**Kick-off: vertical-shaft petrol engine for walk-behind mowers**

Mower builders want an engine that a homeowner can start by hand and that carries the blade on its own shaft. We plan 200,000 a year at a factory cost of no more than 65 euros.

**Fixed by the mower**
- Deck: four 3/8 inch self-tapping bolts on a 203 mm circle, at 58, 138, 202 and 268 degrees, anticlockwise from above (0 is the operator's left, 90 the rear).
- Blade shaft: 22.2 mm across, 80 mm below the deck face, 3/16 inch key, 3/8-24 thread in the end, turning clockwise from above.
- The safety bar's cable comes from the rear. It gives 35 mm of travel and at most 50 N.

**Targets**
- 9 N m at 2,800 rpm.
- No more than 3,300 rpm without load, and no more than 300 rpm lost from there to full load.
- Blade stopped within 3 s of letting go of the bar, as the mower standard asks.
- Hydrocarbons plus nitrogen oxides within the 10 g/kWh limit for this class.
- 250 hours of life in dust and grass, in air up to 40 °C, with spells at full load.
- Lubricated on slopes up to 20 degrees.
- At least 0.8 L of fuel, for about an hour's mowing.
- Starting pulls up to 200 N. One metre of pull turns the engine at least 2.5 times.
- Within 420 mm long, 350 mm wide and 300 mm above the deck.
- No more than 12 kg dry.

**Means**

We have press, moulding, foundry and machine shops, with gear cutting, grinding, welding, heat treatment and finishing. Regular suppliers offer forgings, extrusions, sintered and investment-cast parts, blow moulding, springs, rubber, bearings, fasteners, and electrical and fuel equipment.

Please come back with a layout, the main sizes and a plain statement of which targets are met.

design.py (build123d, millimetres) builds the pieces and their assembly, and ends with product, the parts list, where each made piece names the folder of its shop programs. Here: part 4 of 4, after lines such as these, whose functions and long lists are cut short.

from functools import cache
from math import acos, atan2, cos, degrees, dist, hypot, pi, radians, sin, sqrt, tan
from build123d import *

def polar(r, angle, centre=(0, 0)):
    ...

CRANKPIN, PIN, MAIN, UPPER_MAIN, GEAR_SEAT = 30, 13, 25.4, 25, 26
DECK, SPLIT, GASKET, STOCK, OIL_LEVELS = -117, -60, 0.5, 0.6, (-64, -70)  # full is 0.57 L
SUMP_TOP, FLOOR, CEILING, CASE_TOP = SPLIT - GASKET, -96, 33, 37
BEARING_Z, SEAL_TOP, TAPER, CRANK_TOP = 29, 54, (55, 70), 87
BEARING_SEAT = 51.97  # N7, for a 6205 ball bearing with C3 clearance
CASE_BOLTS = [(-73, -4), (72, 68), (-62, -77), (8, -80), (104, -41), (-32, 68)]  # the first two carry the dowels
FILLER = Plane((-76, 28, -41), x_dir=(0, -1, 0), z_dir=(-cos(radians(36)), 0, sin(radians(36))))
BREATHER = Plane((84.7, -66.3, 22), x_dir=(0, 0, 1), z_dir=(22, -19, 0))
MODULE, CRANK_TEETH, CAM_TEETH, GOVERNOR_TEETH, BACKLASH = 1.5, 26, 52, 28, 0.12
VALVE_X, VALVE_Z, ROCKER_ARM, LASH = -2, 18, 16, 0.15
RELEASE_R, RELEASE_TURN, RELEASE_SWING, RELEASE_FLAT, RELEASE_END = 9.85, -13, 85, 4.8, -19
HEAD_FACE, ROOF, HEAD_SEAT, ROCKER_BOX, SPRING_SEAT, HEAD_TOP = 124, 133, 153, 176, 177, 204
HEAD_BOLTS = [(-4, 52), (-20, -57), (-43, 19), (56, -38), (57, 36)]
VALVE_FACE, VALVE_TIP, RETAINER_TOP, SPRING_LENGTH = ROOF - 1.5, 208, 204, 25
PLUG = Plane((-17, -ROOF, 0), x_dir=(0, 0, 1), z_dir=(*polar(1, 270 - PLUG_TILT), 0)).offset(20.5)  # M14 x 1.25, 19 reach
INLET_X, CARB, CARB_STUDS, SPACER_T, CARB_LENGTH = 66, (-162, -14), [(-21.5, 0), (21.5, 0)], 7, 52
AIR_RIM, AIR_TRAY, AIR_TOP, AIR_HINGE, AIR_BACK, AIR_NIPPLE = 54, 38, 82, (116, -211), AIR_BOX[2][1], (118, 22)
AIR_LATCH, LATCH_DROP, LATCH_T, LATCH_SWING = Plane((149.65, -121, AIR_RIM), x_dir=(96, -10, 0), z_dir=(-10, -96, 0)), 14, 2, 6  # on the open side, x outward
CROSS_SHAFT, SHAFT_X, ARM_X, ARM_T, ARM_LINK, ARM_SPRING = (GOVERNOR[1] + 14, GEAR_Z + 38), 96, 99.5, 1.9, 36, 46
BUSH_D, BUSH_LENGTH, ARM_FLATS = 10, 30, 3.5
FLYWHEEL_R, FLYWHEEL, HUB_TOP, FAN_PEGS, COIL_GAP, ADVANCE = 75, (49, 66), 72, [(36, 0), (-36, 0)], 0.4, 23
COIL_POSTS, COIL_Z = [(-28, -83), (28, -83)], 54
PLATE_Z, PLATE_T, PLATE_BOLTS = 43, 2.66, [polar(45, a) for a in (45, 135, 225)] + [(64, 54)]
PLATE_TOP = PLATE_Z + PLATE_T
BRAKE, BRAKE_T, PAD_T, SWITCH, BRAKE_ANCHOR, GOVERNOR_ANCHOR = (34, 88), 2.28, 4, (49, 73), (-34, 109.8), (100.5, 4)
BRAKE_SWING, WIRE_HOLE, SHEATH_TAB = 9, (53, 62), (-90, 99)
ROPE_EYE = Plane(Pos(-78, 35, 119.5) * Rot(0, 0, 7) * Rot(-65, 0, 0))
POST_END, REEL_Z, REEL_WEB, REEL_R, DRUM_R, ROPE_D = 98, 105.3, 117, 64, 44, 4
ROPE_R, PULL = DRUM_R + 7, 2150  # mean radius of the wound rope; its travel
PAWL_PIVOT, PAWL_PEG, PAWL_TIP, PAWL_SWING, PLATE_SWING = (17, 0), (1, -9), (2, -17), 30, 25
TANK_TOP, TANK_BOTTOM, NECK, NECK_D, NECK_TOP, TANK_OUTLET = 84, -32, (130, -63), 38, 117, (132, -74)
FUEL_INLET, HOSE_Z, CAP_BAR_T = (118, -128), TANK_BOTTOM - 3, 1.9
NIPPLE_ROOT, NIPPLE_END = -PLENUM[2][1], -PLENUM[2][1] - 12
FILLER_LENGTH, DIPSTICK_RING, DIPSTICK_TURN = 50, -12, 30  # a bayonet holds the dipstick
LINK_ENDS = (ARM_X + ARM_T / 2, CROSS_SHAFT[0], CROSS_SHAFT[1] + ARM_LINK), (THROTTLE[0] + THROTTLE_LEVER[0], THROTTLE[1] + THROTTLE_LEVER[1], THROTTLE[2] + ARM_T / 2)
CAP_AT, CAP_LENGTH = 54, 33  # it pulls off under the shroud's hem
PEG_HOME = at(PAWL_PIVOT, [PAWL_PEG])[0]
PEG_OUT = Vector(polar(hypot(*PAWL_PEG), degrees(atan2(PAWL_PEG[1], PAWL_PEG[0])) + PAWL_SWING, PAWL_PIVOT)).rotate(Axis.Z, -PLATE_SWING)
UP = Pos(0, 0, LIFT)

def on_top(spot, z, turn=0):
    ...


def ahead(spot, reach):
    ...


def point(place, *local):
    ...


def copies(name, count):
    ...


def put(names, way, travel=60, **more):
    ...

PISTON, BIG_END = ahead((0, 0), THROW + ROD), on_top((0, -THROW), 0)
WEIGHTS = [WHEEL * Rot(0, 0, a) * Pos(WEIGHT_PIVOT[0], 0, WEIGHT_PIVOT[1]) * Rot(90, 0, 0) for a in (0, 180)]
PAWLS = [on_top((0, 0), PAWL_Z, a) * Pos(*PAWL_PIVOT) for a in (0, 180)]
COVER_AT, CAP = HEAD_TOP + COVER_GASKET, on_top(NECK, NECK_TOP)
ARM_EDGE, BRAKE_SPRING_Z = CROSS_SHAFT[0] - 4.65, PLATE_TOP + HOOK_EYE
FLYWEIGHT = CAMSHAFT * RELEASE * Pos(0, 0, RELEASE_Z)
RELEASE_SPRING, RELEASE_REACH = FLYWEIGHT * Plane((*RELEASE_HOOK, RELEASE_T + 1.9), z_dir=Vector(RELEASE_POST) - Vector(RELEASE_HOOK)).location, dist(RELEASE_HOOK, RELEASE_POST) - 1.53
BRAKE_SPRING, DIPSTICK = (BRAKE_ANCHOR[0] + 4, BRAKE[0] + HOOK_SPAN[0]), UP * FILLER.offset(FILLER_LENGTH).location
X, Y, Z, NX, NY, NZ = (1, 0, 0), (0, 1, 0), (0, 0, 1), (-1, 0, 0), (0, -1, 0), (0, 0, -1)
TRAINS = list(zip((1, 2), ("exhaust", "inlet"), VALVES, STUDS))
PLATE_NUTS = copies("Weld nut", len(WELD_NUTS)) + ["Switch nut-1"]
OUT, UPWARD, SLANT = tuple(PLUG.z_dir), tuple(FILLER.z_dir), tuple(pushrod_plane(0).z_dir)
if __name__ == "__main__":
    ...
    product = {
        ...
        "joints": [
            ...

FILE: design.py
            {"name": "dipstick", "type": "hinge", "on": "frame", "moves": "dipstick", "at": point(DIPSTICK), "axis": UPWARD, "range": [0, DIPSTICK_TURN], "holds_by": ["Dipstick O-ring-1", "Oil filler-1"]},  # likewise
            {"name": "pull", "type": "slide", "on": "frame", "moves": "handle", "at": point(UP * ROPE_EYE.location), "axis": tuple(ROPE_EYE.z_dir), "range": [0, PULL], "comes_out": True},  # it stays on the rope, whose end stops it
            {"name": "reel", "type": "hinge", "on": "frame", "moves": "reel", "at": point(on_top((0, 0), REEL_Z)), "axis": NZ},
            {"name": "drag", "type": "hinge", "on": "reel", "moves": "drive plate", "at": point(on_top((0, 0), POST_END - 1)), "axis": Z, "range": [0, PLATE_SWING], "holds_by": ["Friction washer-1", "Drive plate-1"]},
            *[{"name": f"pawl {k}", "type": "hinge", "on": "reel", "moves": f"pawl {k}", "at": point(place, 0, 0, 8), "axis": Z, "range": [0, PAWL_SWING]} for k, place in zip((1, 2), PAWLS)]],
        "limbs": [{"name": "latch", "of": "Air box lid-1", "box": [[147, -133, 25], [159, -109, AIR_RIM - 0.1]], "at": point(UP * AIR_LATCH.location), "axis": tuple(AIR_LATCH.z_dir), "range": [0, LATCH_SWING]}],
        "stops": [{"joint": "brake", "at": 0, "between": ["Brake pad-1", "Flywheel-1"]}, {"joint": "brake", "at": BRAKE_SWING, "between": ["Brake lever-1", "Spring post-1"]},
                  {"joint": "pull", "at": 0, "between": ["Handle-1", "Starter housing-1"]}, {"joint": "cap", "at": 0, "between": ["Cap bar-1", "Tank top-1"]},
                  *[{"joint": f"pawl {k}", "at": PAWL_SWING, "between": [f"Pawl-{k}", "Reel-1"]} for k in (1, 2)],
                  *[{"joint": "release", "at": a, "between": ["Release weight-1", "Camshaft-1"]} for a in (0, RELEASE_SWING)]],
        "loops": [{"between": ["rod", "piston"], "at": point(PISTON), "axis": Z},
                  {"between": ["link", "throttle"], "at": point(UP, *LINK_ENDS[1]), "axis": Z},
                  *[{"between": ["drive plate", f"pawl {k}"], "type": "slot", "at": point(place, *PAWL_PEG, -1), "axis": Z, "along": tuple((PEG_OUT - Vector(PEG_HOME)).normalized())} for k, place in zip((1, 2), PAWLS)]],
        "couples": [{"follows": "cam", "drive": "crank", "ratio": CRANK_TEETH / CAM_TEETH, "between": ["Camshaft-1", "Crank gear-1"]},
                    {"follows": "governor", "drive": "cam", "ratio": CAM_TEETH / GOVERNOR_TEETH, "between": ["Governor gear-1", "Camshaft-1"]},
                    {"follows": "reel", "drive": "pull", "ratio": degrees(1 / ROPE_R), "cable": True}],
        "followers": [*[f for k, n, *_ in TRAINS for f in ({"joint": f"{n} tappet", "between": [f"Tappet-{k}", "Camshaft-1"] + ["Release pin-1"] * (n == "exhaust"), "toward": -1},
                                                           {"joint": f"{n} rocker", "between": [f"Rocker-{k}", f"Pushrod-{k}"], "toward": -1},
                                                           {"joint": f"{n} valve", "between": [f"Valve-{k}", f"Rocker-{k}"], "toward": -1})],
                      {"joint": "sleeve", "between": ["Governor sleeve-1", "Governor shaft-1"], "toward": 1}, {"joint": "switch", "between": ["Switch plunger-1", "Brake lever-1"], "toward": 1},
                      *[{"joint": f"weight {k}", "between": [f"Governor weight-{k}", "Governor sleeve-1"], "toward": 1} for k in (1, 2)]],
        "springs": [*[{"copy": f"Valve spring-{k}", "from": ["frame", point(ahead(v, SPRING_SEAT))], "to": [f"{n} valve", point(ahead(v, SPRING_SEAT + SPRING_LENGTH))]} for k, n, v, s in TRAINS],
                    {"copy": "Governor spring-1", "from": ["frame", point(UP, *GOVERNOR_ANCHOR, CROSS_SHAFT[1] + ARM_SPRING)], "to": ["arm", point(UP, GOVERNOR_ANCHOR[0], ARM_EDGE, CROSS_SHAFT[1] + ARM_SPRING)]},
                    {"copy": "Brake spring-1", "from": ["frame", point(UP, BRAKE_SPRING[0], BRAKE_ANCHOR[1], BRAKE_SPRING_Z)], "to": ["brake", point(UP, BRAKE_SPRING[1], BRAKE_ANCHOR[1], BRAKE_SPRING_Z)]},
                    {"copy": "Release spring-1", "from": ["cam", point(RELEASE_SPRING, 0, 0, RELEASE_REACH)], "to": ["release", point(RELEASE_SPRING)]},
                    {"copy": "Recoil spring-1", "from": ["frame", point(UP, 8, 1.2, REEL_WEB + 6.5)], "to": ["reel", point(UP, -36, 0, REEL_WEB + 6.5)]}],
        "cables": [{"d": ROPE_D, "finish": "white fabric", "through": [["reel", point(UP, -56, 10, REEL_WEB - 3), (-0.5, 0.85, 0)], ["frame", point(UP * ROPE_EYE.location, 0, 0, -4), tuple(ROPE_EYE.z_dir)],
                                                                       ["handle", point(UP * ROPE_EYE.location, 0, 0, 8), tuple(ROPE_EYE.z_dir)]]},
                   {"d": 5, "finish": "black rubber", "through": [["frame", point(UP, 0, -106, COIL_Z + 13), NY], ["frame", point(UP, -25, -135, 69), (-0.7, -1, 0)], ["frame", point(UP, -41, -159, 68), (-0.4, -1, -0.2)],
                                                                  ["frame", point(UP * PLUG.location, CAP_LENGTH + 1, 0, CAP_AT), (0, -0.6, -1)]]},  # plug lead
                   {"d": 2, "finish": "black plastic", "through": [["frame", point(UP, 10, -92, COIL_Z + 11), X], ["frame", point(UP, 46, -88, 60), (1, 0.8, -0.8)], ["frame", point(UP, 53, -77, 47), (0.2, 0.2, -1)],
                                                                   ["frame", point(UP, 58, -70, 40), (0.5, 1, 0)],
                                                                   ["frame", point(UP, 76, -20, 40), Y], ["frame", point(UP, 77, 54, 40), Y], ["frame", point(UP, 68, 66, 39), (-1, 0.3, 0)], ["frame", point(on_top(WIRE_HOLE, PLATE_Z)), Z],
                                                                   ["frame", point(on_top(WIRE_HOLE, PLATE_TOP + 3)), Z], ["frame", point(on_top(SWITCH, PLATE_TOP), 2, -4, 1.5), Y]]},  # stop wire, under the plate
                   {"d": 11, "finish": "black rubber", "through": [["frame", point(UP * BREATHER.location, 0, 0, 9), tuple(BREATHER.z_dir)], ["frame", point(UP, 103, -98, 22), (0.6, -1, 0)],
                                                                  ["frame", point(ahead(AIR_NIPPLE, NIPPLE_END + 2)), NY]]}],  # breather hose
        "order": [
            {"put": ["Liner-1"]}, put("Block-1", Y, 100), put(["Bearing outer-1", "Bearing inner-1"], NZ, 110),
            put("Breather gauze-1", Z), put("Breather valve-1", BREATHER.z_dir, 15), put("Core plug-1", Z, 20), put("Governor bush-1", X, 40),
            {"group": "shaft", "steps": [{"put": ["Governor shaft-1"]}, put("Shaft clip-1", X, 45)]}, {"put": ["@shaft"], "path": [[-42, 0, 0], [0, 0, -60]]},
            {"group": "crank", "steps": [{"put": ["Crankshaft-1"]}, put("Crank gear-1", NZ, 160)]}, put("@crank", NZ, 160),  # an anvil bears on the inner ring through the seal's seat
            put("Upper oil seal-1", Z),  # over a sleeve that covers thread and keyway
            {"group": "piston", "steps": [{"put": ["Piston-1"]}, *[put(n, NY, 20) for n in ("Oil rail-1", "Oil expander-1", "Oil rail-2", "Compression ring-2", "Compression ring-1")],
                                          put("Connecting rod-1", Y, 40), put("Pin clip-2", NZ, 15), put("Piston pin-1", Z, 70), put("Pin clip-1", Z, 15)]}, put("@piston", NY, 110),
            {"put": ["Rod cap-1"], "path": [[0, 16, 0], [63.5, 0, 0], [0, 0, -230]]},
            *[{"put": [f"Rod bolt-{k}"], "path": [[0, 31, 0], [side * 28, 0, 0], [0, 0, -230]]} for k, side in ((1, -1), (2, 1))],
            *[{"put": [f"Tappet-{k}"], "path": [[0, 30, 0], [0, 0, -240]]} for k in (2, 1)],
            {"group": "cam", "steps": [{"put": ["Camshaft-1"]}, put("Release weight-1", Plane(FLYWEIGHT).x_dir, 60), put("Release pin-1", NZ, 60), put("Release post-1", Z, 12),
                                       put("Release spring-1", -Plane(FLYWEIGHT).y_dir, 40)]}, put("@cam", NZ, 250),
            {"group": "sump", "steps": [{"put": ["Sump-1"]}, put("Lower oil seal-1", NZ, 20), put("Drain washer-1", NZ, 20), put("Drain plug-1", NZ, 20),
                                        put(copies("Sump dowel", 2), Z, 20), put("Governor gear-1", Z, 30), put("Governor pin-1", Z),
                                        put(copies("Governor weight", 2), Z, 30), *[put(f"Weight pin-{k}", Plane(w).z_dir, 14) for k, w in zip((1, 2), WEIGHTS)],
                                        put("Governor sleeve-1", Z, 30), put("Sump gasket-1", Z)]}, put("@sump", NZ, 190), put(copies("Sump bolt", 6), NZ, 90),
            put(copies("Head dowel", 2), NY, 20), put("Head gasket-1", NY, 20),
            {"group": "head", "steps": [{"put": ["Cylinder head-1"]}, put(copies("Valve seat", 2), Y, 20), put(copies("Valve guide", 2), NY), put(copies("Valve", 2), Y, 90),
                                        put(copies("Stem seal", 2), NY), put(copies("Valve spring", 2), NY), put(copies("Retainer", 2), NY),
                                        *[put(f"Valve clip-{k}", X, 10, aside={f"Retainer-{k}": [0, 1.2, 0]}) for k in (1, 2)],
                                        put("Guide plate-1", NY), put(copies("Rocker stud", 2), NY)]}, put("@head", NY), put(copies("Head bolt", len(HEAD_BOLTS)), NY, 110),
            put(copies("Pushrod", 2), SLANT, 150), put(copies("Rocker", 2), NY, 30), put(copies("Rocker pivot", 2), NY, 30), put(copies("Lock nut", 2), NY, 30),
            put("Cover gasket-1", NY, 30), put("Valve cover-1", NY, 30), put(copies("Cover bolt", 4), NY), put("Spark plug-1", OUT, 110), put(["Plug cap-1", "Plug shield-1"], OUT),
            put("Governor arm-1", X, 20), put("Arm nut-1", X, 20),
            {"group": "plate", "steps": [{"put": ["Base plate-1"]}, put(PLATE_NUTS, NZ, 20), put("Grommet-1", Z, 20)]}, put("@plate", Z), put(copies("Plate bolt", 4), Z),
            put("Governor spring-1", X, 20), put("Flywheel key-1", X, 20),
            {"group": "flywheel", "steps": [{"put": ["Flywheel-1"]}, *[put(n, (*polar(1, 270 - ADVANCE), 0), 20) for n in ("Magnet-1", "Magnet screw, thread lock-1")], put("Fan-1", Z, 20)]}, put("@flywheel", Z),
            put("Starter cup-1", Z), put("Flywheel nut-1", Z), put("Ignition coil-1", Z), put(copies("Coil bolt", 2), Z),
            {"group": "brake", "steps": [{"put": ["Brake lever-1"]}, put("Brake pad-1", NY, 20)]}, put("@brake", Z), put(["Brake pivot, thread lock-1", "Spring post-1"], Z), put("Brake spring-1", Y, 30),
            put(["Stop switch-1", "Switch plunger-1"], Z), put("Switch screw-1", Z),
            put(copies("Carburettor stud", 2), X), put("Inlet gasket-1", X, 90), put("Heat spacer-1", X, 90), put("Inlet gasket-2", X, 90), put(["Carburettor-1", "Throttle-1", "Primer bulb-1"], X, 90),
            {"put": ["Governor link-1"], "in_place": "threaded"}, put("Inlet gasket-3", X, 30), put("Air box-1", X, 40), put(copies("Air box bush", 2), X, 30), put(copies("Air box nut", 2), X, 30), put("Air filter-1", Z), put("Air box lid-1", Z),
            put(copies("Muffler stud", 2), NX), put("Exhaust gasket-1", NX, 90),
            {"group": "muffler", "steps": [{"put": ["Muffler inner shell-1"]}, put("Muffler flange-1", X, 20), put("Baffle-1", NX, 20), put(copies("Muffler tube", 2), NX, 70), put("Muffler outer shell-1", NX)]},
            put("@muffler", NX, 90), put("Muffler guard-1", NX, 90), put(copies("Muffler nut", 2), NX, 20),
            {"group": "filler", "steps": [{"put": ["Oil filler-1"]}, put("Filler O-ring-1", -FILLER.z_dir, 15)]}, put("@filler", UPWARD, 30), put("Filler bolt-1", UPWARD),
            {"group": "dipstick", "steps": [{"put": ["Dipstick-1"]}, put("Dipstick O-ring-1", -FILLER.z_dir, 130)]}, put("@dipstick", UPWARD, 130, turn={"at": point(DIPSTICK), "axis": UPWARD, "angle": DIPSTICK_TURN}),
            put("Tank pad-1", X, 20), {"group": "tank", "steps": [{"put": ["Tank bottom-1"]}, put("Fuel strainer-1", Z, 90), put("Tank top-1", Z, 20)]}, put("@tank", X, 80), put(copies("Housing bolt", 5)[3:], Z),
            {"group": "hose", "steps": [{"put": ["Fuel hose-1"]}, put(copies("Hose clip", 2), Z, 20)]}, put("@hose", NZ, 80),
            {"group": "cap", "steps": [{"put": ["Fuel cap-1"]}, put("Cap baffle-1", NZ, 30), put("Cap gasket-1", NZ, 20), put("Cap bar-1", NZ, 20), put("Cap screw-1", NZ, 30)]},
            put("@cap", Z, 30, turn={"at": point(CAP), "axis": Z, "angle": 90}),
            put("Fan housing-1", Z, 80), put(copies("Housing bolt", 3), Z, 80),
            {"group": "starter", "steps": [{"put": ["Starter housing-1"]}, {"put": ["Rope eyelet-1"], "path": [list(ROPE_EYE.z_dir * -5), [0, 0, -40]]}, put("Recoil spring-1", NZ), {"group": "reel", "steps": [{"put": ["Reel-1"]}, {"put": ["Rope-1"], "in_place": "wound"}]}, put("@reel", NZ),
                                           put(copies("Pawl", 2), NZ, 30), put("Drive plate-1", NZ, 20), put("Friction washer-1", NZ, 20), put("Reel washer-1", NZ, 20), put("Reel screw-1", NZ, 30)]},
            put("@starter", Z), put(copies("Starter screw", 3), Z), put("Shroud-1", Z, 140), put(copies("Shroud screw", 4), Z),
            put("Handle-1", ROPE_EYE.z_dir)],  # a slip knot holds the wound reel until the handle is tied on
        "show": [{"move": {"brake": BRAKE_SWING}, "seconds": 0.5}, {"move": {"drag": PLATE_SWING}, "seconds": 0.3},
                 {"move": {"pull": 4 * pi * ROPE_R, "crank": 720}, "seconds": 1.6, "steady": True}, {"move": {"drag": 0, "release": RELEASE_SWING}, "seconds": 0.2},
                 {"move": {"pull": 0, "crank": 1440}, "seconds": 1.2, "steady": True}, {"move": {"crank": 2880, "arm": 13}, "seconds": 2, "steady": True},
                 {"move": {"brake": 0, "arm": 0, "release": 0}, "seconds": 0.5}],
        "tolerances": {name: {"general": "ISO 2768-mK", "datums": [[0, 61, z], [r, 0, bearing], [CASE_BOLTS[0][0] + 4, CASE_BOLTS[0][1], z + way * 2]],
                              "features": [{"at": [*s, z + way * 2], "d": 8, "size": "H7", "position": 0.025} for s in CASE_BOLTS[:2]]}
                       for name, z, way, r, bearing in (("Block", SPLIT, 1, BEARING_SEAT / 2, BEARING_Z + 7), ("Sump", SUMP_TOP, -1, MAIN / 2, SUMP_TOP - 15))}
        | {"Governor shaft": {"general": "ISO 2768-mK", "features": [{"at": [ARM_X + 1, side * ARM_FLATS / 2, 0], "place": 0.025} for side in (-1, 1)]},  # milled, then ground
           "together": [["Connecting rod", "Rod cap"]]},
        "spec": {"use": "outdoor", "rpm": 3000, "grams": 12000, "mates": [["Sump-1", "PCD 203"]],
                 "loads": [{"joint": "crank", "newton_metres": 10}, {"on": "Handle-1", "newtons": 200, "way": tuple(ROPE_EYE.z_dir)}],
                 "flows": [{"of": "petrol", "bar": 0.01, "in": point(UP, *TANK_OUTLET, TANK_BOTTOM + 1), "out": point(UP, *FUEL_INLET, HOSE_Z + 3), "bore": 3},
                           {"of": "air", "bar": 0.05, "in": point(UP, 134, CARB[0], 20), "out": point(ahead((VALVE_X, 0), ROOF - 5)), "open": {"crank": 465}, "shut": {"crank": 0}, "bore": 4}]}}
